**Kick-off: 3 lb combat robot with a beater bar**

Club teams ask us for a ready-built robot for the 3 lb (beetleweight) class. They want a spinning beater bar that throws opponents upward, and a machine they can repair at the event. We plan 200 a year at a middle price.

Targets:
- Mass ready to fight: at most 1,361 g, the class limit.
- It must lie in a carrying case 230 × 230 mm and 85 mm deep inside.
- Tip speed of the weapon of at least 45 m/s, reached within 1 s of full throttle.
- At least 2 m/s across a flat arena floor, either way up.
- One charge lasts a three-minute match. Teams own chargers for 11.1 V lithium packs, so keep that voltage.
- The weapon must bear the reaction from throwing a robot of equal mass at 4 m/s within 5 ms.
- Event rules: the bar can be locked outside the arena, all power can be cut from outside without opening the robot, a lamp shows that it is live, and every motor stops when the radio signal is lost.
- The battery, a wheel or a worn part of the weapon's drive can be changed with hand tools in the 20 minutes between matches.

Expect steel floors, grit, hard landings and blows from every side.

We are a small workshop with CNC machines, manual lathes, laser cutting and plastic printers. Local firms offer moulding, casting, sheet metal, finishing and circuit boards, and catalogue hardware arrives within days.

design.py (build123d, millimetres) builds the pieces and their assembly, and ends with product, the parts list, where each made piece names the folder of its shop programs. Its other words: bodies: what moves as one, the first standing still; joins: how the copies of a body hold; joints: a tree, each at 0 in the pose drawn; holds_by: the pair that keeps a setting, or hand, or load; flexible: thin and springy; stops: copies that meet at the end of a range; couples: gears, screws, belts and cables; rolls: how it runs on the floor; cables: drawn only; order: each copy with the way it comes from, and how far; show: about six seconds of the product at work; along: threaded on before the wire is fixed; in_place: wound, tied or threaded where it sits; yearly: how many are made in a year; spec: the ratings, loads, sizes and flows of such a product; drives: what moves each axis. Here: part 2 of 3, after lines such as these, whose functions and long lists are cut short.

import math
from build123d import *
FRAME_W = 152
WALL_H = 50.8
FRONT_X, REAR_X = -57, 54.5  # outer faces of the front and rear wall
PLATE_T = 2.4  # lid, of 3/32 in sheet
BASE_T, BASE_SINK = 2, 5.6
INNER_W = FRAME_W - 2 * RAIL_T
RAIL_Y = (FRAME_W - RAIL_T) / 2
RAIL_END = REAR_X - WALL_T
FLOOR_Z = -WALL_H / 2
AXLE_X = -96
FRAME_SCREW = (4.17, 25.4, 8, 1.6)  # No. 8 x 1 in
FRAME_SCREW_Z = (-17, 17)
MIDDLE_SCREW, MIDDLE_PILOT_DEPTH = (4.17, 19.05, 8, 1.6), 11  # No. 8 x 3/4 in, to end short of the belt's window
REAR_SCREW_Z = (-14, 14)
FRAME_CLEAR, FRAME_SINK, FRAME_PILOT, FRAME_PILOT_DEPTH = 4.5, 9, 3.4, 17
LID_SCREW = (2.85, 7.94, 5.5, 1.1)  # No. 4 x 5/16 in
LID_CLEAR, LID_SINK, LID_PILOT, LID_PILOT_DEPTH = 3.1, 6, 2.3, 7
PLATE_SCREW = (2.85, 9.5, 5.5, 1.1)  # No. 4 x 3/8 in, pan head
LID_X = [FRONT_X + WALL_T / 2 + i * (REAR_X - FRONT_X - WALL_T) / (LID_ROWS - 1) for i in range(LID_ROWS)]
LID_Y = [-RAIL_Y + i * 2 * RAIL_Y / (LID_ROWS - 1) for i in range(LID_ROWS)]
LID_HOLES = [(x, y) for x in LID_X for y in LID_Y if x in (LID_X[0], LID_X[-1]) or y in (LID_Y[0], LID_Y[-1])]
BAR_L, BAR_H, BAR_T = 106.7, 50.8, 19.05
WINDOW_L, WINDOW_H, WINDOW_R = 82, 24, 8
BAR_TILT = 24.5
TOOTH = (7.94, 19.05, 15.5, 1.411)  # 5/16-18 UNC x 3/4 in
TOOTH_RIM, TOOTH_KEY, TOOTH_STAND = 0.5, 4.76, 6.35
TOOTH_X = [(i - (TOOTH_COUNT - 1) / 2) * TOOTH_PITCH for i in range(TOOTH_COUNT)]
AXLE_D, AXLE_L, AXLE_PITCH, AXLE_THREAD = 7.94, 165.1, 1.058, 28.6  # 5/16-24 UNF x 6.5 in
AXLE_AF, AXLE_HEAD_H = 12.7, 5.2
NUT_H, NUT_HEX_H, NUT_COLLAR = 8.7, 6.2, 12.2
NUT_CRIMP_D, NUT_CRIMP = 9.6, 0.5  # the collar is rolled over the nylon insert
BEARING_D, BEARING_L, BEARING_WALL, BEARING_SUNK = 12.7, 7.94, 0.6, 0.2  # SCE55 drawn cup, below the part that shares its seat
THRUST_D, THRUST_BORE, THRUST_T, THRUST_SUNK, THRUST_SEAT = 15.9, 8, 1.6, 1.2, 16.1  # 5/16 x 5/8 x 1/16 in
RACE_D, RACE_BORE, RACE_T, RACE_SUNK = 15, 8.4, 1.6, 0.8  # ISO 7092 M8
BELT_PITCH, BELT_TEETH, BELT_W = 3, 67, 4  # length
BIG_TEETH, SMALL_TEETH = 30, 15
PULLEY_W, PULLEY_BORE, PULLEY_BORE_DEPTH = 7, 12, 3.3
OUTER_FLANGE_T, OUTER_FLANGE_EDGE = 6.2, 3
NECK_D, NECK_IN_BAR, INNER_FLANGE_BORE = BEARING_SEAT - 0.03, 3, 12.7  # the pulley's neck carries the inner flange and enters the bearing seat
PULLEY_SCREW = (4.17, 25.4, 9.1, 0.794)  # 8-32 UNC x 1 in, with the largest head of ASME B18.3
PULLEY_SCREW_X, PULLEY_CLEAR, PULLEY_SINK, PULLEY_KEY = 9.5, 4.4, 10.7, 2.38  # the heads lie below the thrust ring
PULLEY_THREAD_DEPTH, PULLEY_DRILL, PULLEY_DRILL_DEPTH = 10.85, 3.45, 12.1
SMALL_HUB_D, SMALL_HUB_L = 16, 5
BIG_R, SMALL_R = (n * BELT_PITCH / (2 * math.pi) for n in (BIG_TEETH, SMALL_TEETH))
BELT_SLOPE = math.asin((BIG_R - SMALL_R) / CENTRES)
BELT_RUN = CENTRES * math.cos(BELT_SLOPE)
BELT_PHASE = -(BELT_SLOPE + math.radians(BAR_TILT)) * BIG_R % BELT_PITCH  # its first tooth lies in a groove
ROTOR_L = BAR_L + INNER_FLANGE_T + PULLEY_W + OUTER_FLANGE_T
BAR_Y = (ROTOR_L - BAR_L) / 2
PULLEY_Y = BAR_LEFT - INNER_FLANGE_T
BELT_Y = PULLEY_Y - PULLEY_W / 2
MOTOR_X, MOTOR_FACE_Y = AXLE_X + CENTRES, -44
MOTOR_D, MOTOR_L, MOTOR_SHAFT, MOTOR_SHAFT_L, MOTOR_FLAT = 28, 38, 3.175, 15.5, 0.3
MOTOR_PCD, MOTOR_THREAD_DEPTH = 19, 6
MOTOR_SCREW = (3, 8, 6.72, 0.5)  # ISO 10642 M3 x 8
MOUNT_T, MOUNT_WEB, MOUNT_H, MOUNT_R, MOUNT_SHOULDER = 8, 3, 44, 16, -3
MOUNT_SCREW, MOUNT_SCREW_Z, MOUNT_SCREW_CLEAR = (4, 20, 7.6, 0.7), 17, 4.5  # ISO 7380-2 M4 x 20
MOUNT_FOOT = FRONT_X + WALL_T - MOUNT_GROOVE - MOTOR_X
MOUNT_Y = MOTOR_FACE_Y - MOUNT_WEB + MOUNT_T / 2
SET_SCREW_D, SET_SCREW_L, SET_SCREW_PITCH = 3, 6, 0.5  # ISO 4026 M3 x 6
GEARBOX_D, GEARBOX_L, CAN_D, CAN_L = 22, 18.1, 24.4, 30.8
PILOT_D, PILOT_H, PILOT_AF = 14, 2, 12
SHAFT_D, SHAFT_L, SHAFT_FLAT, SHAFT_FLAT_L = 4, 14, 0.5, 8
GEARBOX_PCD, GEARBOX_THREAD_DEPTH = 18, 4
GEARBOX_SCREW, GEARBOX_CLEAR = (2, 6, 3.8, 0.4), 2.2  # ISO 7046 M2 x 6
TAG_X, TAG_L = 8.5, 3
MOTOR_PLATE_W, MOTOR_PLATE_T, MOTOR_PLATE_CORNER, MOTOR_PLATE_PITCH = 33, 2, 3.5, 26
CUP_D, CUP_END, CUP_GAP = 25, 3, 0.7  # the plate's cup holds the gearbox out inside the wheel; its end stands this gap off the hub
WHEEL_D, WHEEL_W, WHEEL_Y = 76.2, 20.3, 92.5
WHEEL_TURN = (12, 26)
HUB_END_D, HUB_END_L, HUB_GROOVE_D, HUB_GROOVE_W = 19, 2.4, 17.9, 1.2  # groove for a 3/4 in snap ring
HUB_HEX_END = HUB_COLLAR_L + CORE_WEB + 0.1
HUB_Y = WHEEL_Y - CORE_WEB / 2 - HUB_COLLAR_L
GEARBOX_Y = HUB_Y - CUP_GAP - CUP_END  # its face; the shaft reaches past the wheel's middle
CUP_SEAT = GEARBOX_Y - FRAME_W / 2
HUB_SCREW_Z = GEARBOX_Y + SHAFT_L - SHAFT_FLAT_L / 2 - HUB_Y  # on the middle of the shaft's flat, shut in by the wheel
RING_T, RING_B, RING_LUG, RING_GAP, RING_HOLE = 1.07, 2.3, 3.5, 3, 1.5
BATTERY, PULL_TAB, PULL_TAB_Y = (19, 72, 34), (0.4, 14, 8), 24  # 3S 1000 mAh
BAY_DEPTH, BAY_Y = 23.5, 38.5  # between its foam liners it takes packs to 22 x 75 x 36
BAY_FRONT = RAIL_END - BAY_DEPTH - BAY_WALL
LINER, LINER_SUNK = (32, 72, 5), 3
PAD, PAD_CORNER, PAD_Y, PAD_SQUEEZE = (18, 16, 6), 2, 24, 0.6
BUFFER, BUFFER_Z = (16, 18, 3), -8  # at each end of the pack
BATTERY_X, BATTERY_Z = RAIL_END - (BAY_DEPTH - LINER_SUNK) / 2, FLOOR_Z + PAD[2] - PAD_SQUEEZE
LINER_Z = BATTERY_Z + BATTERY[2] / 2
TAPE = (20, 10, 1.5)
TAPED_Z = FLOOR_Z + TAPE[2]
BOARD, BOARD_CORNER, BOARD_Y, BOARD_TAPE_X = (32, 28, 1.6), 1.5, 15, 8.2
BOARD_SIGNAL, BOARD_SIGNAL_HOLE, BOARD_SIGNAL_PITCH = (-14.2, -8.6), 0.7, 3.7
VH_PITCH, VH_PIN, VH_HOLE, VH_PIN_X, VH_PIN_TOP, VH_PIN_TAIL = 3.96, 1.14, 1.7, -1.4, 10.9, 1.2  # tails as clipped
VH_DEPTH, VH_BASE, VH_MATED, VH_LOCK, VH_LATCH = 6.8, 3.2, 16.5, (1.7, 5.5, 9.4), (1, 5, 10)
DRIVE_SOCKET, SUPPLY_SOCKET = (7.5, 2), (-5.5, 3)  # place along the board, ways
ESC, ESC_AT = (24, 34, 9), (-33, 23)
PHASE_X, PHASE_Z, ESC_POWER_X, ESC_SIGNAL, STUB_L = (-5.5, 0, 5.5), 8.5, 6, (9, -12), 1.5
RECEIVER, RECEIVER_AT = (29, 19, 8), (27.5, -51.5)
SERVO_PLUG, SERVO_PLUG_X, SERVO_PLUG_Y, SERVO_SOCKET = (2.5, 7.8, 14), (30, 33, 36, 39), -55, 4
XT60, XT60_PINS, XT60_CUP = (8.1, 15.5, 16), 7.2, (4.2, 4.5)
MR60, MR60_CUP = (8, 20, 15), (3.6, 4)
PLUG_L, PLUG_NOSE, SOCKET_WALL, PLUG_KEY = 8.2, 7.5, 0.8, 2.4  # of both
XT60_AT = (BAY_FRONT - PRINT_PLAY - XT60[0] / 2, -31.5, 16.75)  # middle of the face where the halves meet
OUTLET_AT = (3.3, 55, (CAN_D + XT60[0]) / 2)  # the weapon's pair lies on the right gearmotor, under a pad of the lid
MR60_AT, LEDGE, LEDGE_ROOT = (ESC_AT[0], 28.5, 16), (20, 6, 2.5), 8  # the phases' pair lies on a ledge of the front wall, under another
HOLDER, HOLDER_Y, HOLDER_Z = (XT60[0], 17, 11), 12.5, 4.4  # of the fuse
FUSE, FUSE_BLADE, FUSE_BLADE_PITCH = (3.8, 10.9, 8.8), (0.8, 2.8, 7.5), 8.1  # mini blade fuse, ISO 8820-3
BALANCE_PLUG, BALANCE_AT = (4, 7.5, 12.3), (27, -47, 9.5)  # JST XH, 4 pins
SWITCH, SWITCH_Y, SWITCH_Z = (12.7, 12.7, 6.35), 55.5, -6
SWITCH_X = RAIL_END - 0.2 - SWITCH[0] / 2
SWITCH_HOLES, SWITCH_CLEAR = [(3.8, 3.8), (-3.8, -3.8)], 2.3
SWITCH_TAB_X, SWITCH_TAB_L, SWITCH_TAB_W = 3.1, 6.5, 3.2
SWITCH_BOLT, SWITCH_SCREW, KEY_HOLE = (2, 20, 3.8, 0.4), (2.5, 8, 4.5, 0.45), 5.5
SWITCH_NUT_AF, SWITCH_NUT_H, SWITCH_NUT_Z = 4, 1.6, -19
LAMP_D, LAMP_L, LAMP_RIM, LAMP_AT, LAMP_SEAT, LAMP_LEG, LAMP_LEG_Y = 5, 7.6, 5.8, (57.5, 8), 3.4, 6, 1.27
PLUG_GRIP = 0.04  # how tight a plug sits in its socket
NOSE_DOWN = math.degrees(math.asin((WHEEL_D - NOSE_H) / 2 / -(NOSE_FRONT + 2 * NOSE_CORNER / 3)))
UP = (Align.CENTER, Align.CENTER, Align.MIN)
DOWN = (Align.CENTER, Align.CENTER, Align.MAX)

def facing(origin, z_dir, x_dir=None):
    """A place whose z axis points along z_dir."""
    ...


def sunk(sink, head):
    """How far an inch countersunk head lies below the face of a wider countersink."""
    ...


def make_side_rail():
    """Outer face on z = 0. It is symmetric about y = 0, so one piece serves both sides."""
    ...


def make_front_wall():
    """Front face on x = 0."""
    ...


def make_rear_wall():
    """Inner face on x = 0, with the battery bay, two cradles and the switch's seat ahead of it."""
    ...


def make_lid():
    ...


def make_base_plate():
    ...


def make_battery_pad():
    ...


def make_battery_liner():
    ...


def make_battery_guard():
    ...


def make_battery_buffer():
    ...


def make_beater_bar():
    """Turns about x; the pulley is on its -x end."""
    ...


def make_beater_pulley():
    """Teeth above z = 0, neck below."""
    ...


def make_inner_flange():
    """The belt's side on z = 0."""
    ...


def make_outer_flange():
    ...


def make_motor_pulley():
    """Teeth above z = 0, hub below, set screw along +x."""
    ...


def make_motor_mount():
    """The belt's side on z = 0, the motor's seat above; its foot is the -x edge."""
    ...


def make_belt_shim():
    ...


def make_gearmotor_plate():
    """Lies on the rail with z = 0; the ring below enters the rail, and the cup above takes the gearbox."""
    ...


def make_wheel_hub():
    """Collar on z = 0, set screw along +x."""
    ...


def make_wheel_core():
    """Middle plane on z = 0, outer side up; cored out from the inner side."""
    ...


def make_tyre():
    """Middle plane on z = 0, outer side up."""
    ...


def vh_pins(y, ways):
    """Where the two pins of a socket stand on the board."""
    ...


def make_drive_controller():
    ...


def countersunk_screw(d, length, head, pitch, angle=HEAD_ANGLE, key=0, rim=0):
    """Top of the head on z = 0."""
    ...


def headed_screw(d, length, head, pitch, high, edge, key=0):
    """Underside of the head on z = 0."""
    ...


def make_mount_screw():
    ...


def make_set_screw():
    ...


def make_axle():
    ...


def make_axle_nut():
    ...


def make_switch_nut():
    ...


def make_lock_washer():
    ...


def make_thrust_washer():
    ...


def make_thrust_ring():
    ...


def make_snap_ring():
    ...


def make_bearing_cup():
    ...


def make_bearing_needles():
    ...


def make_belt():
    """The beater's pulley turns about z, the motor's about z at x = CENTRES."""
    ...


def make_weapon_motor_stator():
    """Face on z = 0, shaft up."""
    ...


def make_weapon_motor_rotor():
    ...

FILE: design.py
def make_gearmotor_case():
    """Face on z = 0, shaft up."""
    with BuildPart() as case:
        with Locations((0, 0, -GEARBOX_L)):
            Cylinder(CAN_D / 2, CAN_L, align=DOWN)
        fillet(case.edges().filter_by(GeomType.CIRCLE), 0.8)
        Cylinder(GEARBOX_D / 2, GEARBOX_L, align=DOWN)
        with BuildSketch():
            Circle(PILOT_D / 2)
            Rectangle(PILOT_AF, PILOT_D, mode=Mode.INTERSECT)
        extrude(amount=PILOT_H)
        Hole(SHAFT_D / 2 + 0.01, 8)
        with Locations((0, 0, -8)):
            Cylinder(7, 3, align=DOWN, mode=Mode.SUBTRACT)
        with PolarLocations(GEARBOX_PCD / 2, 4, 45):
            Hole(GEARBOX_SCREW[0] / 2, GEARBOX_THREAD_DEPTH)
        with Locations((0, 0, -GEARBOX_L - CAN_L)):
            Cylinder(3.2, 2, align=DOWN)
            with PolarLocations(TAG_X, 2):
                Box(0.5, 2, TAG_L, align=DOWN)
    return case.part


def make_gearmotor_shaft():
    with BuildPart() as shaft:
        with Locations((0, 0, SHAFT_L)):
            Cylinder(SHAFT_D / 2 - 0.01, SHAFT_L + 9, align=DOWN)
        chamfer(shaft.edges().group_by(Axis.Z)[-1], 0.3)
        with Locations((SHAFT_D / 2 - SHAFT_FLAT, 0, SHAFT_L)):
            Box(1, SHAFT_D, SHAFT_FLAT_L, align=(Align.MIN, Align.CENTER, Align.MAX), mode=Mode.SUBTRACT)
        with Locations((0, 0, -8.1)):
            Cylinder(6.8, 2.8, align=DOWN)  # the last planet carrier
    return shaft.part


def make_capacitor():
    """A disc above z = 0's x axis; its legs end at the motor's tags."""
    with BuildPart() as capacitor:
        with Locations((0, 6.5)):
            Cylinder(2.5, 2)
        fillet(capacitor.edges().filter_by(GeomType.CIRCLE), 0.8)
        with BuildSketch():
            Polygon((-1, 6.5), (-TAG_X - 0.25, 1.6), (-TAG_X - 0.25, 1), (-TAG_X + 0.25, 1), (-1, 5.9), align=None)
            mirror(about=Plane.YZ)
        extrude(amount=0.25, both=True)
    return capacitor.part


def rounded_box(size, radius):
    with BuildPart(mode=Mode.PRIVATE) as body:
        Box(*size, align=UP)
        fillet(body.edges(), radius)
    return body.part


def make_battery():
    with BuildPart() as battery:
        add(rounded_box(BATTERY, 2))
        with Locations(((PULL_TAB[0] - BATTERY[0]) / 2, PULL_TAB_Y, BATTERY[2] - 3)):  # a tab of tape to lift it by
            Box(PULL_TAB[0], PULL_TAB[1], PULL_TAB[2] + 3, align=UP)
    return battery.part


def make_weapon_controller():
    with BuildPart() as controller:
        add(rounded_box(ESC, 2))
        with Locations(*[facing((x, -ESC[1] / 2, ESC[2] / 2), (0, -1, 0)) for x in PHASE_X],
                       *[facing((x, ESC[1] / 2, ESC[2] / 2), (0, 1, 0)) for x in (-ESC_POWER_X, ESC_POWER_X)], Pos(*ESC_SIGNAL, ESC[2])):
            Cylinder(1.5, STUB_L, align=UP)
    return controller.part


def make_receiver():
    with BuildPart() as receiver:
        add(rounded_box(RECEIVER, 1))
        with Locations(*[(x - RECEIVER_AT[0], SERVO_PLUG_Y - RECEIVER_AT[1], RECEIVER[2]) for x in SERVO_PLUG_X]):
            Box(SERVO_PLUG[0] - PLUG_GRIP, SERVO_PLUG[1], SERVO_SOCKET, align=DOWN, mode=Mode.SUBTRACT)
    return receiver.part


def make_servo_plug():
    with BuildPart() as plug:
        Box(*SERVO_PLUG, align=UP)
        chamfer(plug.edges().filter_by(Axis.Z).group_by(Axis.X)[0], 0.5)  # its key
    return plug.part


def keyed_section(size, wall=0):
    """The section of an XT60 or MR60 housing, less a wall all round."""
    with BuildSketch(mode=Mode.PRIVATE) as section:
        Rectangle(size[0] - 2 * wall, size[1] - 2 * wall)
        chamfer(section.vertices().group_by(Axis.Y)[-1], PLUG_KEY)
    return section.sketch


def power_socket(size, pins, cup):
    """The half with the pins: mouth on z = 0, solder cups above."""
    with BuildPart() as socket:
        extrude(keyed_section(size), amount=size[2])
        extrude(keyed_section(size, SOCKET_WALL), amount=PLUG_NOSE + 0.2, mode=Mode.SUBTRACT)
        with Locations(*[(0, y, size[2]) for y in pins]):
            Cylinder(cup[0] / 2, cup[1], align=UP)
    return socket.part


def power_plug(size, pins, cup):
    """The live half, with the sleeves: nose above z = 0, solder cups below."""
    with BuildPart() as plug:
        extrude(keyed_section(size), amount=-PLUG_L)
        extrude(keyed_section(size, SOCKET_WALL - PLUG_GRIP / 2), amount=PLUG_NOSE)
        with Locations(*[(0, y, -PLUG_L) for y in pins]):
            Cylinder(cup[0] / 2, cup[1], align=DOWN)
    return plug.part


def make_battery_socket():
    return power_socket(XT60, (-XT60_PINS / 2, XT60_PINS / 2), XT60_CUP)


def make_battery_plug():
    return power_plug(XT60, (-XT60_PINS / 2, XT60_PINS / 2), XT60_CUP)


def make_phase_socket():
    return power_socket(MR60, PHASE_X, MR60_CUP)


def make_phase_plug():
    return power_plug(MR60, PHASE_X, MR60_CUP)


def vh_socket(ways):
    """Stands on the board with z = 0; the wall that the latch grips is on its -x side."""
    with BuildPart() as socket:
        Box(VH_DEPTH, ways * VH_PITCH, VH_BASE, align=UP)
        with Locations((-(VH_DEPTH + VH_LOCK[0]) / 2, 0)):
            Box(*VH_LOCK, align=UP)
        with Locations(*[(x, y, VH_PIN_TOP) for x, y in vh_pins(0, ways)]):
            Box(VH_PIN, VH_PIN, VH_PIN_TOP + BOARD[2] + VH_PIN_TAIL, align=DOWN)
    return socket.part


def vh_plug(ways):
    """Mouth on z = 0."""
    high, latch = VH_MATED - VH_BASE, -VH_DEPTH / 2 - VH_LOCK[0] - 0.1
    with BuildPart() as plug:
        Box(VH_DEPTH - 0.2, ways * VH_PITCH, high, align=UP)
        with Locations((latch - VH_LATCH[0] / 2, 0, high)):
            Box(*VH_LATCH, align=DOWN)
        with Locations((latch / 2, 0, VH_LOCK[2] - VH_BASE + 1)):  # the latch's hinge
            Box(-latch, VH_LATCH[1], VH_LATCH[0], align=UP)
        with Locations(*vh_pins(0, ways)):
            Box(VH_PIN - PLUG_GRIP, VH_PIN - PLUG_GRIP, VH_PIN_TOP - VH_BASE + 0.5, align=UP, mode=Mode.SUBTRACT)
    return plug.part


def make_drive_socket():
    return vh_socket(DRIVE_SOCKET[1])


def make_drive_plug():
    return vh_plug(DRIVE_SOCKET[1])


def make_supply_socket():
    return vh_socket(SUPPLY_SOCKET[1])


def make_supply_plug():
    return vh_plug(SUPPLY_SOCKET[1])


def make_balance_plug():
    with BuildPart() as plug:
        Box(*BALANCE_PLUG)
        chamfer(plug.edges().filter_by(Axis.Y).group_by(Axis.X)[0], 0.8)  # its key
    return plug.part


def make_fuse_holder():
    """The fuse goes in from above; a lead leaves each end."""
    with BuildPart() as holder:
        Box(*HOLDER, align=UP)
        fillet(holder.edges().filter_by(Axis.Z), 1)
        with Locations(*[(0, side * FUSE_BLADE_PITCH / 2, HOLDER[2]) for side in (-1, 1)]):
            Box(FUSE_BLADE[0] - PLUG_GRIP, FUSE_BLADE[1], FUSE_BLADE[2] + 0.5, align=DOWN, mode=Mode.SUBTRACT)
        with Locations(*[facing((0, side * HOLDER[1] / 2, XT60_AT[2] - XT60_PINS / 2 - HOLDER_Z), (0, side, 0)) for side in (-1, 1)]):
            Cylinder(2, STUB_L, align=UP)
    return holder.part


def make_fuse():
    """Body above z = 0, blades below."""
    with BuildPart() as fuse:
        Box(*FUSE, align=UP)
        with GridLocations(0, FUSE_BLADE_PITCH, 1, 2):
            Box(*FUSE_BLADE, align=DOWN)
    return fuse.part


def make_switch_body():
    """Its screw enters from +x, its tabs point along +y."""
    with BuildPart() as body:
        Box(*SWITCH)
        with Locations(*SWITCH_HOLES):
            Hole(SWITCH_CLEAR / 2)
        with Locations(facing((SWITCH[0] / 2, 0, 0), (1, 0, 0))):
            CounterBoreHole(SWITCH_SCREW[0] / 2, SWITCH_SCREW[2] / 2 + 0.02, SWITCH_SCREW[0], SWITCH[0] - 1)
        with Locations(*[(x, (SWITCH[1] + SWITCH_TAB_L) / 2, 0) for x in (-SWITCH_TAB_X, SWITCH_TAB_X)]):
            Box(0.8, SWITCH_TAB_L, SWITCH_TAB_W)
    return body.part


def make_power_lamp():
    """Rim below z = 0, lens above."""
    with BuildPart() as lamp:
        Cylinder(LAMP_D / 2, LAMP_L, align=UP)
        fillet(lamp.edges().group_by(Axis.Z)[-1], LAMP_D / 2 - 0.1)
        Cylinder(LAMP_RIM / 2, 1, align=DOWN)
        with PolarLocations(LAMP_LEG_Y, 2):
            Box(0.5, 0.5, LAMP_LEG, align=DOWN)
    return lamp.part


def make_tape_pad():
    with BuildPart() as pad:
        Box(*TAPE, align=UP)
    return pad.part


# ---------------------------------------------------------------- Places
FRAME = Pos(0, 0, WHEEL_D / 2) * Rot(0, -NOSE_DOWN, 0)
ROTOR = FRAME * Pos(AXLE_X, 0, 0) * Rot(0, -BAR_TILT, 0)
LEFT, RIGHT = (0, -1, 0), (0, 1, 0)
SIDES = [FRAME * Rot(0, 0, 180), FRAME]  # the left drive is the right one turned about z
PLATES = [side * facing((0, FRAME_W / 2, 0), RIGHT, (-1, 0, 0)) for side in SIDES]
GEARMOTORS = [place * Pos(0, 0, CUP_SEAT) for place in PLATES]
SHAFTS = [place * Rot(0, 0, turn) for place, turn in zip(GEARMOTORS, WHEEL_TURN)]
HUBS = [place * Pos(0, 0, HUB_Y - GEARBOX_Y) for place in SHAFTS]
WHEELS = [place * Pos(0, 0, WHEEL_Y - GEARBOX_Y) for place in SHAFTS]
TOOTH_SEATS = [ROTOR * facing((0, BAR_Y + y, side * BAR_H / 2), (0, 0, side)) for side in (1, -1) for y in TOOTH_X]
BEARINGS = [ROTOR * facing((0, BAR_Y + side * (BAR_L / 2 - deep - BEARING_SUNK), 0), (0, -side, 0)) for side, deep in ((-1, NECK_IN_BAR), (1, RACE_SUNK))]
OUTER_FLANGE = ROTOR * facing((0, PULLEY_Y - PULLEY_W, 0), RIGHT, (0, 0, 1))
MOTOR = FRAME * facing((MOTOR_X, MOTOR_FACE_Y, 0), LEFT)
MOTOR_TURN = 90 - math.degrees(BELT_SLOPE + (BELT_PHASE - BELT_RUN) % BELT_PITCH / SMALL_R)  # a groove takes a tooth of the belt
MOTOR_PULLEY = MOTOR * Rot(0, 0, MOTOR_TURN) * Pos(0, 0, MOTOR_FACE_Y - BELT_Y + PULLEY_W / 2 - 0.5) * Rot(180, 0, 0)
COVERS = [FRAME * Pos(0, 0, WALL_H / 2), FRAME * facing((0, 0, FLOOR_Z), (0, 0, -1))]
COVER_HEADS = [PLATE_T - sunk(LID_SINK, LID_SCREW[2]), BASE_T - sunk(BASE_SINK, LID_SCREW[2])]
BOARDS = [side * Pos(0, BOARD_Y, TAPED_Z) for side in SIDES]
SWITCH_PLACE = FRAME * facing((SWITCH_X, SWITCH_Y, SWITCH_Z), (0, 0, -1))
XT60_PLACE = FRAME * facing(XT60_AT, RIGHT, (-1, 0, 0))
OUTLET_PLACE = FRAME * facing(OUTLET_AT, (-1, 0, 0), (0, 0, -1))
MR60_PLACE = FRAME * facing(MR60_AT, LEFT, (0, 0, 1))
HOLDER_PLACE = FRAME * Pos(XT60_AT[0], HOLDER_Y, HOLDER_Z)


def spot(*point, place=FRAME):
    return [round(v, 3) for v in (place * Pos(*point)).position]


def way(*direction, place=FRAME):
    return [round(v, 5) for v in (place * Pos(*direction)).position - place.position]


def lead(d, colour, *corners):
    """A wire through corners given in the frame, each bent to a little over three diameters."""
    corners = [Vector(*c) for c in corners]
    runs = [(b - a).normalized() for a, b in zip(corners, corners[1:])]
    points = [(corners[0], runs[0])]
    for corner, before, after in zip(corners[1:], runs, runs[1:]):
        setback = 3.1 * d * math.tan(math.radians(before.get_angle(after) / 2))
        points += [(corner - before * setback, before), (corner + after * setback, after)]
    points.append((corners[-1], runs[-1]))
    return {"d": d, "finish": f"{colour} rubber", "through": [["frame", spot(*p), way(*v)] for p, v in points]}


MAIN, PHASE, DRIVE, SIGNAL = 3, 2.4, 1.5, 1.2  # silicone wire of 14, 16 and 20 AWG, three-core ribbon
OUTLET_PLUS, OUTLET_MINUS = (OUTLET_AT[1] + side * XT60_PINS / 2 for side in (1, -1))
OUTLET_END = OUTLET_AT[0] + PLUG_L + XT60_CUP[1]
ESC_Z, BOARD_Z = TAPED_Z + ESC[2] / 2, TAPED_Z + BOARD[2]


def battery_leads():
    """From the pack to its plug, with a loop to lift and draw it."""
    x, y, z = XT60_AT
    end, cups = -BATTERY[1] / 2, y - PLUG_L - XT60_CUP[1]
    return [*[lead(MAIN, colour, (BATTERY_X, end, start), (BATTERY_X, -59, start), (x, -59, z + side * XT60_PINS / 2), (x, cups, z + side * XT60_PINS / 2))
              for colour, start, side in (("red", 6.5, -1), ("black", 10.5, 1))],
            lead(SIGNAL, "white", (BALANCE_AT[0], end, BALANCE_AT[2]), (BALANCE_AT[0], BALANCE_AT[1] + BALANCE_PLUG[1] / 2, BALANCE_AT[2]))]


def loom():
    """Battery socket, fuse, switch, weapon outlet, power lamp and the drive controllers' supply plugs, soldered together on the bench."""
    x, y, z = XT60_AT
    plus_z, minus_z, cups, holder_end = z - XT60_PINS / 2, z + XT60_PINS / 2, y + XT60[2] + XT60_CUP[1], HOLDER[1] / 2 + STUB_L
    tab_y, tab_z = SWITCH_Y - SWITCH[1] / 2 - SWITCH_TAB_L + MAIN / 2, SWITCH_Z + SWITCH_TAB_W / 2
    tab_in, tab_out, level = SWITCH_X - SWITCH_TAB_X, SWITCH_X + SWITCH_TAB_X, OUTLET_AT[2]
    leads = [
        lead(MAIN, "red", (x, cups, plus_z), (x, HOLDER_Y - holder_end, plus_z)),
        lead(MAIN, "red", (x, HOLDER_Y + holder_end, plus_z), (x, tab_y, plus_z), (tab_in, tab_y, plus_z), (tab_in, tab_y, tab_z)),
        lead(MAIN, "red", (tab_out, tab_y, tab_z), (tab_out, tab_y, level), (27, OUTLET_PLUS, level), (OUTLET_END, OUTLET_PLUS, level)),
        lead(MAIN, "black", (x, cups, minus_z), (x, -7, minus_z), (19.5, 4, minus_z), (19.5, 33, minus_z), (26.5, 47, 18), (OUTLET_END, OUTLET_MINUS, level)),
    ]
    cup, high, top = XT60_CUP[0] / 2, 23.5, BOARD_Z + VH_MATED
    for side, tap, lane in ((1, OUTLET_END - 3, VH_PIN_X), (-1, OUTLET_END - 1, 4)):  # from the outlet's cups to the right and the left controller
        (px, py), (mx, my) = ((side * u, side * (BOARD_Y + v)) for u, v in vh_pins(*SUPPLY_SOCKET))
        leads += [
            lead(DRIVE, "red", (tap, OUTLET_PLUS, level + cup), (tap, OUTLET_PLUS, high), (tap, 38 + 2 * side, high), (lane, 22, high), (px, py, high), (px, py, top)),
            lead(DRIVE, "black", (tap, OUTLET_MINUS - cup, level), (tap, 38 + 2 * side, level), (lane, 24, level), (lane, my + 6, level), (mx, my, level), (mx, my, top)),
        ]
    tap, legs = OUTLET_END - 2, RAIL_END + LAMP_SEAT - LAMP_LEG
    for colour, pin, leg in (("red", OUTLET_PLUS, LAMP_LEG_Y), ("black", OUTLET_MINUS, -LAMP_LEG_Y)):  # from under the outlet's cups to the lamp
        leads.append(lead(DRIVE, colour, (tap, pin, level - cup), (tap, pin, LAMP_AT[1]), (legs, LAMP_AT[0] + leg, LAMP_AT[1])))
    return leads


def weapon_leads():
    """The brushless controller's own leads, and the motor's."""
    x, y, z = MR60_AT
    front, back = ESC_AT[1] - ESC[1] / 2 - STUB_L, ESC_AT[1] + ESC[1] / 2 + STUB_L
    inlet, level, bend = OUTLET_AT[0] - XT60[2] - XT60_CUP[1], OUTLET_AT[2], 3.2 * PHASE
    socket, plug, motor = y - MR60[2] - MR60_CUP[1], y + PLUG_L + MR60_CUP[1], MOTOR_FACE_Y + MOTOR_L + STUB_L
    leads = [lead(MAIN, colour, (inlet, pin, level), (x + dx, pin, level), (x + dx, pin, ESC_Z), (x + dx, back, ESC_Z))
             for colour, pin, dx in (("red", OUTLET_PLUS, -ESC_POWER_X), ("black", OUTLET_MINUS, ESC_POWER_X))]
    for colour, dx in zip(("blue", "yellow", "blue"), PHASE_X):  # the fold under the plug pair lets it be lifted out
        u, fold = x + dx, (z + ESC_Z) / 2
        leads += [
            lead(PHASE, colour, (u, front, ESC_Z), (u, front - bend, ESC_Z), (u, front - bend, fold), (u, plug + bend, fold), (u, plug + bend, z), (u, plug, z)),
            lead(PHASE, colour, (u, socket, z), (u, socket - 3, z), (u, motor + 3, PHASE_Z), (u, motor, PHASE_Z)),
        ]
    return leads


def gearmotor_leads():
    """From each motor's tags in a loop to its plug."""
    tag, top, loop = GEARBOX_Y - GEARBOX_L - CAN_L - TAG_L, BOARD_Z + VH_MATED, 11
    inner, outer = (BOARD_Y + y for _, y in vh_pins(*DRIVE_SOCKET))
    ways = {"red": [(TAG_X, tag, 0), (TAG_X, tag - 5, 0), (TAG_X, tag - 5, loop), (VH_PIN_X, outer, loop), (VH_PIN_X, outer, top)],
            "blue": [(-TAG_X, tag, 0), (-TAG_X, tag - 5, 0), (-5, 10.5, 0), (-5, 10.5, loop), (VH_PIN_X, inner, loop), (VH_PIN_X, inner, top)]}
    return [lead(DRIVE, colour, *[(side * x, side * y, z) for x, y, z in corners]) for side in (-1, 1) for colour, corners in ways.items()]


def signal_leads():
    """From the receiver to the three controllers."""
    top, lane = TAPED_Z + RECEIVER[2] - SERVO_SOCKET + SERVO_PLUG[2], BAY_FRONT - 1.5
    sx, sy, ex, ey = BOARD_SIGNAL[0], BOARD_Y + BOARD_SIGNAL[1], ESC_AT[0] + ESC_SIGNAL[0], ESC_AT[1] + ESC_SIGNAL[1]
    channels = [  # 1 right drive, 2 left drive, 3 weapon: height over the receiver, height beside the bay, the way at that height, and its end
        (-1.5, -13, [(lane, 1), (-8, 1), (sx, sy)], BOARD_Z),
        (0.5, -11, [(lane, -18), (-sx, -sy)], BOARD_Z),
        (2.5, -9, [(lane, -1), (-18, -1), (ex, ey)], TAPED_Z + ESC[2] + STUB_L),
    ]
    return [lead(SIGNAL, "white", (x, SERVO_PLUG_Y, top), (x, SERVO_PLUG_Y, high), (lane, SERVO_PLUG_Y, high), (lane, -38, low), *[(*p, low) for p in run], (*run[-1], end))
            for x, (high, low, run, end) in zip(SERVO_PLUG_X, channels)]


def copies(name, first, last=None):
    return [f"{name}-{k}" for k in (range(first, last + 1) if last else range(1, first + 1))]


def male(screw, start=0, forms=False):
    d, length, _, pitch = screw
    return [{"male": True, "d": d, "pitch": -pitch if forms else pitch, "from": [0, 0, -start], "to": [0, 0, -length]}]


def tapped(screw, pcd, depth):
    holes = [Vector(pcd / 2, 0).rotate(Axis.Z, 45 + 90 * k) for k in range(4)]
    return [{"male": False, "d": screw[0], "pitch": screw[3], "from": [p.X, p.Y, 0], "to": [p.X, p.Y, -depth]} for p in holes]


def put(names, direction, travel, place=FRAME):
    return {"put": [names] if isinstance(names, str) else names, "from": way(*direction, place=place), "travel": travel}


if __name__ == "__main__":
    rail, plate, hub, core, tyre = make_side_rail(), make_gearmotor_plate(), make_wheel_hub(), make_wheel_core(), make_tyre()
    board, pad, liner, tape, servo_plug = make_drive_controller(), make_battery_pad(), make_battery_liner(), make_tape_pad(), make_servo_plug()
    drive_socket, drive_plug, supply_socket, supply_plug = make_drive_socket(), make_drive_plug(), make_supply_socket(), make_supply_plug()
    xt60_socket, xt60_plug, buffer, thrust_ring = make_battery_socket(), make_battery_plug(), make_battery_buffer(), make_thrust_ring()
    case, shaft, capacitor, ring = make_gearmotor_case(), make_gearmotor_shaft(), make_capacitor(), make_snap_ring()
    cup, needles, lock_washer, thrust_washer = make_bearing_cup(), make_bearing_needles(), make_lock_washer(), make_thrust_washer()
    tooth = countersunk_screw(*TOOTH, key=TOOTH_KEY, rim=TOOTH_RIM)
    frame_screw, middle_screw, lid_screw = countersunk_screw(*FRAME_SCREW), countersunk_screw(*MIDDLE_SCREW), countersunk_screw(*LID_SCREW)
    pulley_screw = countersunk_screw(*PULLEY_SCREW, key=PULLEY_KEY)
    motor_screw, gearbox_screw = countersunk_screw(*MOTOR_SCREW, angle=90, key=2), countersunk_screw(*GEARBOX_SCREW, angle=90)
    mount_screw, plate_screw = make_mount_screw(), headed_screw(*PLATE_SCREW, 2, 1.2)
    switch_bolt, switch_nut, set_screw = headed_screw(*SWITCH_BOLT, 2, 0.2, key=1.5), make_switch_nut(), make_set_screw()
    frame_sunk = sunk(FRAME_SINK, FRAME_SCREW[2])
    assembly = Compound(children=[
        *[FRAME * facing((0, side * FRAME_W / 2, 0), (0, -side, 0)) * rail for side in (-1, 1)],  # Side rail
        FRAME * Pos(FRONT_X, 0, 0) * make_front_wall(),  # Front wall-1
        FRAME * Pos(RAIL_END, 0, 0) * make_rear_wall(),  # Rear wall-1
        COVERS[0] * make_lid(),  # Lid-1
        COVERS[1] * make_base_plate(),  # Base plate-1
        *[FRAME * facing((LID_X[0], side * (FRAME_W / 2 - frame_sunk), z), (0, side, 0)) * Rot(0, 0, 45) * frame_screw for side in (-1, 1) for z in FRAME_SCREW_Z],  # Frame screw
        *[FRAME * facing((REAR_X - frame_sunk, side * RAIL_Y, z), (1, 0, 0)) * frame_screw for side in (-1, 1) for z in REAR_SCREW_Z],  # Frame screw
        *[FRAME * facing((LID_X[0], side * (FRAME_W / 2 - frame_sunk), 0), (0, side, 0)) * Rot(0, 0, 45) * middle_screw for side in (-1, 1)],  # Middle screw
        *[cover * Pos(x, y, head) * lid_screw for cover, head in zip(COVERS, COVER_HEADS) for x, y in LID_HOLES],  # Cover screw
        ROTOR * facing((0, BAR_Y, 0), (1, 0, 0)) * make_beater_bar(),  # Beater bar-1
        *[seat * Rot(0, 0, 180) * lock_washer for seat in TOOTH_SEATS],  # Lock washer
        *[seat * Pos(0, 0, TOOTH_STAND) * tooth for seat in TOOTH_SEATS],  # Tooth
        *[place * cup for place in BEARINGS],  # Bearing cup
        *[place * needles for place in BEARINGS],  # Bearing needles
        ROTOR * facing((0, PULLEY_Y, 0), LEFT, (0, 0, 1)) * make_inner_flange(),  # Inner flange-1
        ROTOR * facing((0, PULLEY_Y, 0), LEFT, (0, 0, 1)) * make_beater_pulley(),  # Beater pulley-1
        OUTER_FLANGE * make_outer_flange(),  # Outer flange-1
        *[OUTER_FLANGE * facing((side * PULLEY_SCREW_X, 0, sunk(PULLEY_SINK, PULLEY_SCREW[2]) - OUTER_FLANGE_T), (0, 0, -1)) * pulley_screw for side in (-1, 1)],  # Pulley screw
        *[ROTOR * facing((0, side * (ROTOR_L / 2 - RACE_SUNK), 0), (0, side, 0)) * thrust_ring for side in (-1, 1)],  # Thrust ring
        *[FRAME * facing((AXLE_X, side * (INNER_W / 2 + THRUST_SUNK), 0), (0, -side, 0)) * thrust_washer for side in (-1, 1)],  # Thrust washer
        FRAME * facing((AXLE_X, FRAME_W / 2, 0), RIGHT) * make_axle(),  # Axle-1
        FRAME * facing((AXLE_X, -FRAME_W / 2, 0), LEFT) * make_axle_nut(),  # Axle nut-1
        FRAME * facing((AXLE_X, BELT_Y, 0), LEFT) * make_belt(),  # Belt-1
        FRAME * facing((MOTOR_X, MOTOR_FACE_Y - MOUNT_WEB, 0), RIGHT) * make_motor_mount(),  # Motor mount-1
        FRAME * facing((MOTOR_X + MOUNT_FOOT, MOUNT_Y, 0), (-1, 0, 0), (0, 0, 1)) * make_belt_shim(),  # Belt shim-1
        *[FRAME * facing((FRONT_X, MOUNT_Y, side * MOUNT_SCREW_Z), (-1, 0, 0)) * mount_screw for side in (-1, 1)],  # Mount screw
        MOTOR * make_weapon_motor_stator(),  # Weapon motor stator-1
        MOTOR * Rot(0, 0, MOTOR_TURN) * make_weapon_motor_rotor(),  # Weapon motor rotor-1
        *[MOTOR * Pos(0, 0, MOUNT_WEB) * place * motor_screw for place in PolarLocations(MOTOR_PCD / 2, 4, 45)],  # Motor screw
        MOTOR_PULLEY * make_motor_pulley(),  # Motor pulley-1
        *[place * facing((SHAFT_D / 2 - SHAFT_FLAT + SET_SCREW_L, 0, HUB_SCREW_Z), (1, 0, 0)) * set_screw for place in HUBS],  # Set screw
        MOTOR_PULLEY * facing((MOTOR_SHAFT / 2 - MOTOR_FLAT + SET_SCREW_L, 0, -SMALL_HUB_L / 2), (1, 0, 0)) * set_screw,  # Set screw-3
        *[place * plate for place in PLATES],  # Gearmotor plate
        *[place * case for place in GEARMOTORS],  # Gearmotor case
        *[place * shaft for place in SHAFTS],  # Gearmotor shaft
        *[place * Pos(0, 0, CUP_END) * hole * gearbox_screw for place in GEARMOTORS for hole in PolarLocations(GEARBOX_PCD / 2, 4, 45)],  # Gearbox screw
        *[place * Pos(0, 0, MOTOR_PLATE_T) * hole * plate_screw for place in PLATES for hole in GridLocations(MOTOR_PLATE_PITCH, MOTOR_PLATE_PITCH, 2, 2)],  # Plate screw
        *[place * Pos(0, 0, -GEARBOX_L - CAN_L - TAG_L / 2) * capacitor for place in GEARMOTORS],  # Capacitor
        *[place * hub for place in HUBS],  # Wheel hub
        *[place * core for place in WHEELS],  # Wheel core
        *[place * tyre for place in WHEELS],  # Tyre
        *[place * Pos(0, 0, HUB_HEX_END + (HUB_GROOVE_W - RING_T) / 2) * Rot(0, 0, -20) * ring for place in HUBS],  # Snap ring
        *[place * board for place in BOARDS],  # Drive controller
        *[place * Pos(0, DRIVE_SOCKET[0], BOARD[2]) * drive_socket for place in BOARDS],  # Drive socket
        *[place * Pos(0, DRIVE_SOCKET[0], BOARD[2] + VH_BASE) * drive_plug for place in BOARDS],  # Drive plug
        *[place * Pos(0, SUPPLY_SOCKET[0], BOARD[2]) * supply_socket for place in BOARDS],  # Supply socket
        *[place * Pos(0, SUPPLY_SOCKET[0], BOARD[2] + VH_BASE) * supply_plug for place in BOARDS],  # Supply plug
        FRAME * Pos(*ESC_AT, TAPED_Z) * make_weapon_controller(),  # Weapon controller-1
        FRAME * Pos(*RECEIVER_AT, TAPED_Z) * make_receiver(),  # Receiver-1
        *[FRAME * Pos(x, SERVO_PLUG_Y, TAPED_Z + RECEIVER[2] - SERVO_SOCKET) * servo_plug for x in SERVO_PLUG_X[:3]],  # Servo plug
        *[place * Pos(x, 0, -TAPE[2]) * Rot(0, 0, 90) * tape for place in BOARDS for x in (-BOARD_TAPE_X, BOARD_TAPE_X)],  # Tape pad
        FRAME * Pos(*ESC_AT, FLOOR_Z) * Rot(0, 0, 90) * tape,  # Tape pad-5
        FRAME * Pos(*RECEIVER_AT, FLOOR_Z) * tape,  # Tape pad-6
        XT60_PLACE * xt60_socket,  # Battery socket-1
        XT60_PLACE * xt60_plug,  # Battery plug-1
        OUTLET_PLACE * xt60_plug,  # Weapon outlet-1
        OUTLET_PLACE * xt60_socket,  # Weapon inlet-1
        MR60_PLACE * make_phase_plug(),  # Phase plug-1
        MR60_PLACE * make_phase_socket(),  # Phase socket-1
        FRAME * Pos(*BALANCE_AT) * make_balance_plug(),  # Balance plug-1
        HOLDER_PLACE * make_fuse_holder(),  # Fuse holder-1

        HOLDER_PLACE * Pos(0, 0, HOLDER[2]) * make_fuse(),  # Fuse-1
        FRAME * Pos(BATTERY_X, 0, BATTERY_Z) * make_battery(),  # Battery-1
        *[FRAME * Pos(BATTERY_X, y, FLOOR_Z) * pad for y in (-PAD_Y, PAD_Y)],  # Battery pad
        *[FRAME * Pos(x, y, WALL_H / 2 - PAD[2]) * pad for x, y in ((BATTERY_X, 0), (0, OUTLET_AT[1]), (MR60_AT[0], LID_Y[2]))],  # Battery pad
        *[FRAME * facing((x, 0, LINER_Z), (side, 0, 0), (0, 0, 1)) * liner for x, side in ((RAIL_END - BAY_DEPTH, 1), (RAIL_END + LINER_SUNK, -1))],  # Battery liner
        *[FRAME * facing((BATTERY_X, side * BAY_Y, BUFFER_Z), (0, -side, 0)) * buffer for side in (-1, 1)],  # Battery buffer
        FRAME * Pos(BATTERY_X, 0, BATTERY_Z + BATTERY[2]) * make_battery_guard(),  # Battery guard-1
        SWITCH_PLACE * make_switch_body(),  # Switch body-1
        SWITCH_PLACE * facing((SWITCH[0] / 2 - SWITCH_SCREW[0], 0, 0), (1, 0, 0)) * headed_screw(*SWITCH_SCREW, 2.5, 0.25, key=2),  # Switch screw-1
        *[SWITCH_PLACE * facing((x, y, -SWITCH[2] / 2), (0, 0, -1)) * switch_bolt for x, y in SWITCH_HOLES],  # Switch bolt
        *[FRAME * facing((SWITCH_X + x, SWITCH_Y - y, SWITCH_NUT_Z), (0, 0, -1)) * switch_nut for x, y in SWITCH_HOLES],  # Switch nut
        FRAME * facing((RAIL_END + LAMP_SEAT, *LAMP_AT), (1, 0, 0)) * make_power_lamp(),  # Power lamp-1
    ])

GEARMOTOR = "planetary gear motor 22 mm, 14:1, 12 V, 1.3 A rated, 834 rpm, 0.172 N m and 4.9 A stalled"
WEAPON_MOTOR = "brushless inrunner motor 2838, 2970 KV, 11.1 V, 40 A, shaft 1/8 in"
BEARING = "drawn cup needle bearing SCE55, 5/16 x 1/2 x 5/16 in"
POWER_SWITCH = "screw-operated power switch, 40 A, 57 A for five minutes, 12.7 x 12.7 x 6.35"
WHEEL = "compliant robot wheel 3 x 0.8 in, 30 Shore A tyre moulded on its core, 3/4 in hexagon bore"
XT60_PLUG = {"bought": "XT60 plug, female, 30 A, 60 A peak", "material": "PA6", "finish": "yellow plastic", "grams": 3.3}
XT60_SOCKET = {"bought": "XT60 socket, male, 30 A, 60 A peak", "material": "PA6", "finish": "yellow plastic", "grams": 3.5}
TOP, BOTTOM, AHEAD, BEHIND = (0, 0, 1), (0, 0, -1), (-1, 0, 0), (1, 0, 0)


def drive_unit(k, out):
    """Rail k with its thrust washer, and the gearmotor on its plate, screwed in from the side out."""
    return {"group": f"rail {k}", "steps": [
        {"put": [f"Side rail-{k}"]},
        put(f"Thrust washer-{k}", [-v for v in out], 10),
        {"group": f"gearmotor {k}", "steps": [
            {"put": [f"Gearmotor case-{k}", f"Gearmotor shaft-{k}"]},
            put(f"Capacitor-{k}", TOP, 15),
            put(f"Gearmotor plate-{k}", out, 20),
            put(copies("Gearbox screw", 4 * k - 3, 4 * k), out, 10)]},
        put(f"@gearmotor {k}", out, 60),
        put(copies("Plate screw", 4 * k - 3, 4 * k), out, 15)]}


def wheel_unit(k, out):
    return [
        put(f"Wheel hub-{k}", out, 15),
        put(f"Set screw-{k}", BEHIND, 15, HUBS[k - 1]),
        put([f"Wheel core-{k}", f"Tyre-{k}"], out, 25),
        put(f"Snap ring-{k}", out, 8)]


def plug_pair(name, fixed, free, out):
    """Two leads are plugged together above the robot, and the pair is laid in."""
    return [{"group": name, "steps": [{"put": [fixed]}, put(free, out, 12)]}, put(f"@{name}", TOP, 25)]


product = {
    "name": "Beetleweight combat robot with beater bar",
    "yearly": 200,
    "pieces": {
        "Side rail": {"folder": "side_rail", "material": "ABS", "finish": "#26282b plastic"},
        "Front wall": {"folder": "front_wall", "material": "ABS", "finish": "#26282b plastic"},
        "Rear wall": {"folder": "rear_wall", "material": "ABS", "finish": "#26282b plastic"},
        "Lid": {"folder": "lid", "material": "ABS", "finish": "#2b2c2e plastic"},
        "Base plate": {"folder": "base_plate", "material": "ABS", "finish": "#2b2c2e plastic"},
        "Beater bar": {"folder": "beater_bar", "material": "aluminium 6061-T6", "finish": "#d6a018 anodised aluminium", "threads": [
            *[{"male": False, "d": TOOTH[0], "pitch": TOOTH[3], "from": [x, side * BAR_H / 2, 0], "to": [x, side * WINDOW_H / 2, 0]} for x in TOOTH_X for side in (-1, 1)],
            *[{"male": False, "d": PULLEY_SCREW[0], "pitch": PULLEY_SCREW[3], "from": [-BAR_L / 2, y, 0], "to": [PULLEY_THREAD_DEPTH - BAR_L / 2, y, 0]} for y in (-PULLEY_SCREW_X, PULLEY_SCREW_X)]]},
        "Beater pulley": {"folder": "beater_pulley", "material": "aluminium 6061-T6", "finish": "#a81c34 anodised aluminium"},
        "Inner flange": {"folder": "inner_flange", "material": "acetal (POM)", "finish": "white plastic"},
        "Outer flange": {"folder": "outer_flange", "material": "acetal (POM)", "finish": "white plastic"},
        "Motor pulley": {"folder": "motor_pulley", "material": "aluminium 6061-T6", "finish": "aluminium"},
        "Motor mount": {"folder": "motor_mount", "material": "aluminium 6061-T6", "finish": "aluminium"},
        "Belt shim": {"folder": "belt_shim", "material": "aluminium 5052-H32", "finish": "aluminium"},
        "Gearmotor plate": {"folder": "gearmotor_plate", "material": "aluminium 6061-T6", "finish": "aluminium"},
        "Wheel hub": {"folder": "wheel_hub", "material": "aluminium 6061-T6", "finish": "bright aluminium"},
        "Drive controller": {"folder": "drive_controller", "material": "FR4", "finish": "green plastic"},
        "Battery pad": {"folder": "battery_pad", "material": "foam", "finish": "dark grey foam"},
        "Battery liner": {"folder": "battery_liner", "material": "foam", "finish": "dark grey foam"},
        "Battery buffer": {"folder": "battery_buffer", "material": "foam", "finish": "dark grey foam"},
        "Battery guard": {"folder": "battery_guard", "material": "foam", "finish": "dark grey foam"},
        "Wheel core": {"bought": WHEEL, "material": "PP", "finish": "black plastic"},
        "Tyre": {"bought": WHEEL, "material": "TPE", "finish": "#8fdc28 plastic"},
        "Tooth": {"bought": "countersunk socket screw 5/16-18 x 3/4 in, alloy steel, black oxide", "material": "alloy steel 42CrMo4", "finish": "blackened steel", "grams": 8.4,
                  "threads": male(TOOTH, 5)},
        "Lock washer": {"bought": "spring lock washer 5/16 in, yellow zinc", "material": "spring steel", "finish": "#cdbb78 zinc steel"},
        "Axle": {"bought": "hexagon bolt 5/16-24 x 6.5 in, grade 8, yellow zinc", "material": "alloy steel 42CrMo4", "finish": "#cdbb78 zinc steel", "grams": 68,
                 "threads": male((AXLE_D, AXLE_L, AXLE_AF, AXLE_PITCH), AXLE_L - AXLE_THREAD)},
        "Axle nut": {"bought": "nylon-insert lock nut 5/16-24, yellow zinc", "material": "steel", "finish": "#cdbb78 zinc steel",
                     "threads": [{"male": False, "d": AXLE_D, "pitch": AXLE_PITCH, "from": [0, 0, 0], "to": [0, 0, NUT_H - NUT_CRIMP]}]},
        "Thrust washer": {"bought": "oil-impregnated bronze thrust washer 5/16 x 5/8 x 1/16 in, SAE 841", "material": "sintered bronze", "finish": "bronze"},
        "Thrust ring": {"bought": "hardened washer ISO 7092 M8, 8.4 x 15 x 1.6, 300 HV", "material": "steel C45", "finish": "bright steel"},
        "Bearing cup": {"bought": BEARING, "material": "case-hardened sheet steel", "finish": "bright steel", "grams": 1.7},
        "Bearing needles": {"bought": BEARING, "material": "bearing steel 100Cr6", "finish": "bright steel", "grams": 1.6},
        "Pulley screw": {"bought": "countersunk socket screw 8-32 x 1 in", "material": "steel", "finish": "blackened steel", "threads": male(PULLEY_SCREW, 2.9)},
        "Belt": {"bought": "timing belt S3M, 4 wide, endless, 201 long, 67 teeth", "material": "rubber", "finish": "black rubber", "grams": 1.8, "flexible": True},
        "Weapon motor stator": {"bought": WEAPON_MOTOR, "material": "aluminium, steel and copper", "finish": "dark grey paint", "grams": 66,
                                "threads": tapped(MOTOR_SCREW, MOTOR_PCD, MOTOR_THREAD_DEPTH)},
        "Weapon motor rotor": {"bought": WEAPON_MOTOR, "material": "steel", "finish": "steel", "grams": 24},
        "Gearmotor case": {"bought": GEARMOTOR, "material": "steel", "finish": "zinc steel", "grams": 77, "threads": tapped(GEARBOX_SCREW, GEARBOX_PCD, GEARBOX_THREAD_DEPTH)},
        "Gearmotor shaft": {"bought": GEARMOTOR, "material": "steel C45", "finish": "steel", "grams": 5},
        "Capacitor": {"bought": "ceramic disc capacitor 10 nF 50 V", "material": "ceramic", "finish": "orange plastic", "grams": 0.2},
        "Snap ring": {"bought": "shaft circlip 3/4 in, 5100-75, groove 17.9 x 1.2", "material": "spring steel", "finish": "blackened spring steel", "grams": 1},
        "Frame screw": {"bought": "countersunk thread-forming screw for plastics No. 8 x 1 in, cross recess", "material": "steel", "finish": "bright zinc steel", "threads": male(FRAME_SCREW, 2.3, True)},
        "Middle screw": {"bought": "countersunk thread-forming screw for plastics No. 8 x 3/4 in, cross recess", "material": "steel", "finish": "bright zinc steel", "threads": male(MIDDLE_SCREW, 2.3, True)},
        "Cover screw": {"bought": "countersunk thread-forming screw for plastics No. 4 x 5/16 in, cross recess", "material": "steel", "finish": "zinc steel", "threads": male(LID_SCREW, 1.6, True)},
        "Plate screw": {"bought": "pan head thread-forming screw for plastics No. 4 x 3/8 in, cross recess", "material": "steel", "finish": "zinc steel", "threads": male(PLATE_SCREW, 0, True)},
        "Gearbox screw": {"bought": "countersunk screw ISO 7046 M2 x 6, cross recess", "material": "steel", "finish": "zinc steel", "threads": male(GEARBOX_SCREW, 0.9)},
        "Motor screw": {"bought": "ISO10642 M3x8"},
        "Mount screw": {"bought": "flanged button head socket screw M4 x 20, head 9.4", "material": "steel", "finish": "blackened steel", "threads": male(MOUNT_SCREW)},
        "Set screw": {"bought": "ISO4026 M3x6"},
        "Switch bolt": {"bought": "ISO4762 M2x20"},
        "Switch nut": {"bought": "ISO4032 M2"},
        "Battery": {"bought": "lithium polymer battery pack 3S, 11.1 V, 1000 mAh, 65 C", "material": "lithium polymer cells in sleeving", "finish": "dark grey plastic", "grams": 86},
        "Battery plug": XT60_PLUG,
        "Battery socket": XT60_SOCKET,
        "Weapon outlet": XT60_PLUG,
        "Weapon inlet": XT60_SOCKET,
        "Phase plug": {"bought": "MR60 plug, female, 3 poles, 30 A, 60 A peak", "material": "PA6", "finish": "yellow plastic", "grams": 4.3},
        "Phase socket": {"bought": "MR60 socket, male, 3 poles, 30 A, 60 A peak", "material": "PA6", "finish": "yellow plastic", "grams": 4.5},
        "Drive plug": {"bought": "JST VH latching plug VHR-2N, 10 A", "material": "PA6", "finish": "white plastic", "grams": 0.7},
        "Drive socket": {"bought": "JST VH board socket B2P-VH, 10 A", "material": "PA6", "finish": "white plastic", "grams": 0.4},
        "Supply plug": {"bought": "JST VH latching plug VHR-3N with two contacts, 10 A", "material": "PA6", "finish": "white plastic", "grams": 0.8},
        "Supply socket": {"bought": "JST VH board socket B2P3-VH, 10 A", "material": "PA6", "finish": "white plastic", "grams": 0.5},
        "Balance plug": {"bought": "JST XH plug, 4 pins, of the pack's balance lead", "material": "PA6", "finish": "white plastic", "grams": 0.4},
        "Fuse holder": {"bought": "in-line holder for a mini blade fuse, 40 A", "material": "PVC and brass", "finish": "black plastic", "grams": 4},
        "Fuse": {"bought": "mini blade fuse 40 A, 32 V", "material": "PA6 and zinc", "finish": "orange plastic", "grams": 0.6},
        "Switch body": {"bought": POWER_SWITCH, "material": "PA6 and copper", "finish": "white plastic", "grams": 1.8,
                        "threads": [{"male": False, "d": SWITCH_SCREW[0], "pitch": SWITCH_SCREW[3], "from": [SWITCH[0] / 2 - SWITCH_SCREW[0], 0, 0], "to": [1 - SWITCH[0] / 2, 0, 0]}]},
        "Switch screw": {"bought": POWER_SWITCH, "material": "steel", "finish": "red paint", "grams": 0.4, "threads": male(SWITCH_SCREW)},
        "Weapon controller": {"bought": "brushless speed controller 50 A, 2S to 4S, with settable current limit, no 5 V output, sleeved", "material": "FR4 in sleeving", "finish": "blue plastic", "grams": 16},
        "Receiver": {"bought": "radio receiver 2.4 GHz, 4 channels, 5 V, with failsafe", "material": "ABS", "finish": "grey plastic", "grams": 6},
        "Servo plug": {"bought": "keyed servo plug, 3 pins at 2.54", "material": "PA6", "finish": "black plastic", "grams": 0.3},
        "Power lamp": {"bought": "LED lamp 5 mm, red, 12 V, with built-in resistor", "material": "epoxy", "finish": "red plastic", "grams": 0.3},
        "Tape pad": {"bought": "double-sided foam tape pad 20 x 10 x 1.5", "material": "foam", "finish": "light grey foam", "grams": 0.2},
    },
    # Thread locker goes on every screw that runs in metal, a plastic-safe one beside ABS (mount screws, switch bolts); the axle nut has its nylon insert.
    # The needles run on the bolt's plain shank and are packed with high-speed grease; the bolt is a wear part, and so are the rails.
    # The robot stands ready to fight. Outside the arena two 4 mm pins, supplied with it, lock the upright bar through the upper and lower rear holes of both noses
    "bodies": {
        "frame": ["Front wall-1"],
        "beater": ["Beater bar-1", *copies("Tooth", 8), *copies("Lock washer", 8), *copies("Bearing cup", 2), "Inner flange-1", "Beater pulley-1", "Outer flange-1", *copies("Pulley screw", 2),
                   *copies("Thrust ring", 2)],
        "weapon rotor": ["Weapon motor rotor-1", "Motor pulley-1", "Set screw-3"],
        **{f"{side} wheel": [f"{name}-{k}" for name in ("Gearmotor shaft", "Wheel hub", "Set screw", "Wheel core", "Tyre", "Snap ring")] for k, side in ((1, "left"), (2, "right"))},
        "switch screw": ["Switch screw-1"],
    },
    "joins": [
        *[[name, "Beater bar-1", "press"] for name in copies("Bearing cup", 2)],
        ["Thrust ring-1", "Outer flange-1", "press"],
        ["Thrust ring-2", "Beater bar-1", "glue"],
        *[[f"Thrust washer-{k}", f"Side rail-{k}", "glue"] for k in (1, 2)],
        *[[f"Snap ring-{k}", f"Wheel hub-{k}", "snap"] for k in (1, 2)],
        *[[f"Capacitor-{k}", f"Gearmotor case-{k}", "solder"] for k in (1, 2)],
        *[[f"{name} socket-{k}", f"Drive controller-{k}", "solder"] for name in ("Drive", "Supply") for k in (1, 2)],
        *[[name, "Base plate-1", "glue"] for name in copies("Tape pad", 6) + copies("Battery pad", 2)],
        *[[name, pad, "glue"] for name, pad in zip([*sorted(2 * copies("Drive controller", 2)), "Weapon controller-1", "Receiver-1"], copies("Tape pad", 6))],
        *[[name, "Rear wall-1", "glue"] for name in [*copies("Battery liner", 2), *copies("Battery buffer", 2), "Power lamp-1"]],
        *[[name, "Lid-1", "glue"] for name in copies("Battery pad", 3, 5)],
        ["Battery guard-1", "Battery pad-3", "glue"],
        # Plugs and fuse are pushed in by hand and held by their sprung contacts and latches, not by a tight housing
        ["Battery plug-1", "Battery socket-1", "press"],
        ["Weapon outlet-1", "Weapon inlet-1", "press"],
        ["Phase plug-1", "Phase socket-1", "press"],
        *[[f"{name} plug-{k}", f"{name} socket-{k}", "press"] for name in ("Drive", "Supply") for k in (1, 2)],
        ["Fuse-1", "Fuse holder-1", "press"],
        *[[name, "Receiver-1", "press"] for name in copies("Servo plug", 3)],
    ],
    "joints": [
        {"name": "beater", "type": "hinge", "on": "frame", "moves": "beater", "at": spot(AXLE_X, 0, 0), "axis": RIGHT},
        {"name": "weapon motor", "type": "hinge", "on": "frame", "moves": "weapon rotor", "at": spot(MOTOR_X, MOTOR_FACE_Y, 0), "axis": RIGHT},
        {"name": "left wheel", "type": "hinge", "on": "frame", "moves": "left wheel", "at": spot(0, -WHEEL_Y, 0), "axis": LEFT},
        {"name": "right wheel", "type": "hinge", "on": "frame", "moves": "right wheel", "at": spot(0, WHEEL_Y, 0), "axis": LEFT},
        {"name": "power switch", "type": "screw", "on": "frame", "moves": "switch screw", "at": spot(SWITCH_X, SWITCH_Y, SWITCH_Z), "axis": way(*BEHIND),
         "pitch": SWITCH_SCREW[3], "range": [0, 720], "holds_by": ["Switch screw-1", "Switch body-1"]},
    ],
    "stops": [{"joint": "power switch", "at": 0, "between": ["Switch screw-1", "Switch body-1"]}],
    "couples": [{"follows": "weapon motor", "drive": "beater", "between": ["Motor pulley-1", "Beater pulley-1"], "belt": "Belt-1", "ratio": BIG_TEETH / SMALL_TEETH}],
    "drives": [
        # 6.4 mN m an ampere at the beater: the motor bears 25 A for a match, and the controller's current limit is set to 40 A; 15,000 rpm
        {"joint": "beater", "by": ["Weapon motor stator-1", "Weapon motor rotor-1"], "rated": 0.16, "peak": 0.26, "speed": 90000},
        # 834 rpm free and 0.172 N m stalled at 12 V; the pack gives 12.6 V full and 11.1 V at half charge
        *[{"joint": f"{side} wheel", "by": [f"Gearmotor case-{k}", f"Gearmotor shaft-{k}"], "rated": 0.045, "peak": 0.172, "speed": 5006} for k, side in ((1, "left"), (2, "right"))],
    ],
    "rolls": {"along": AHEAD, "wheels": [["left wheel", "Tyre-1"], ["right wheel", "Tyre-2"]]},
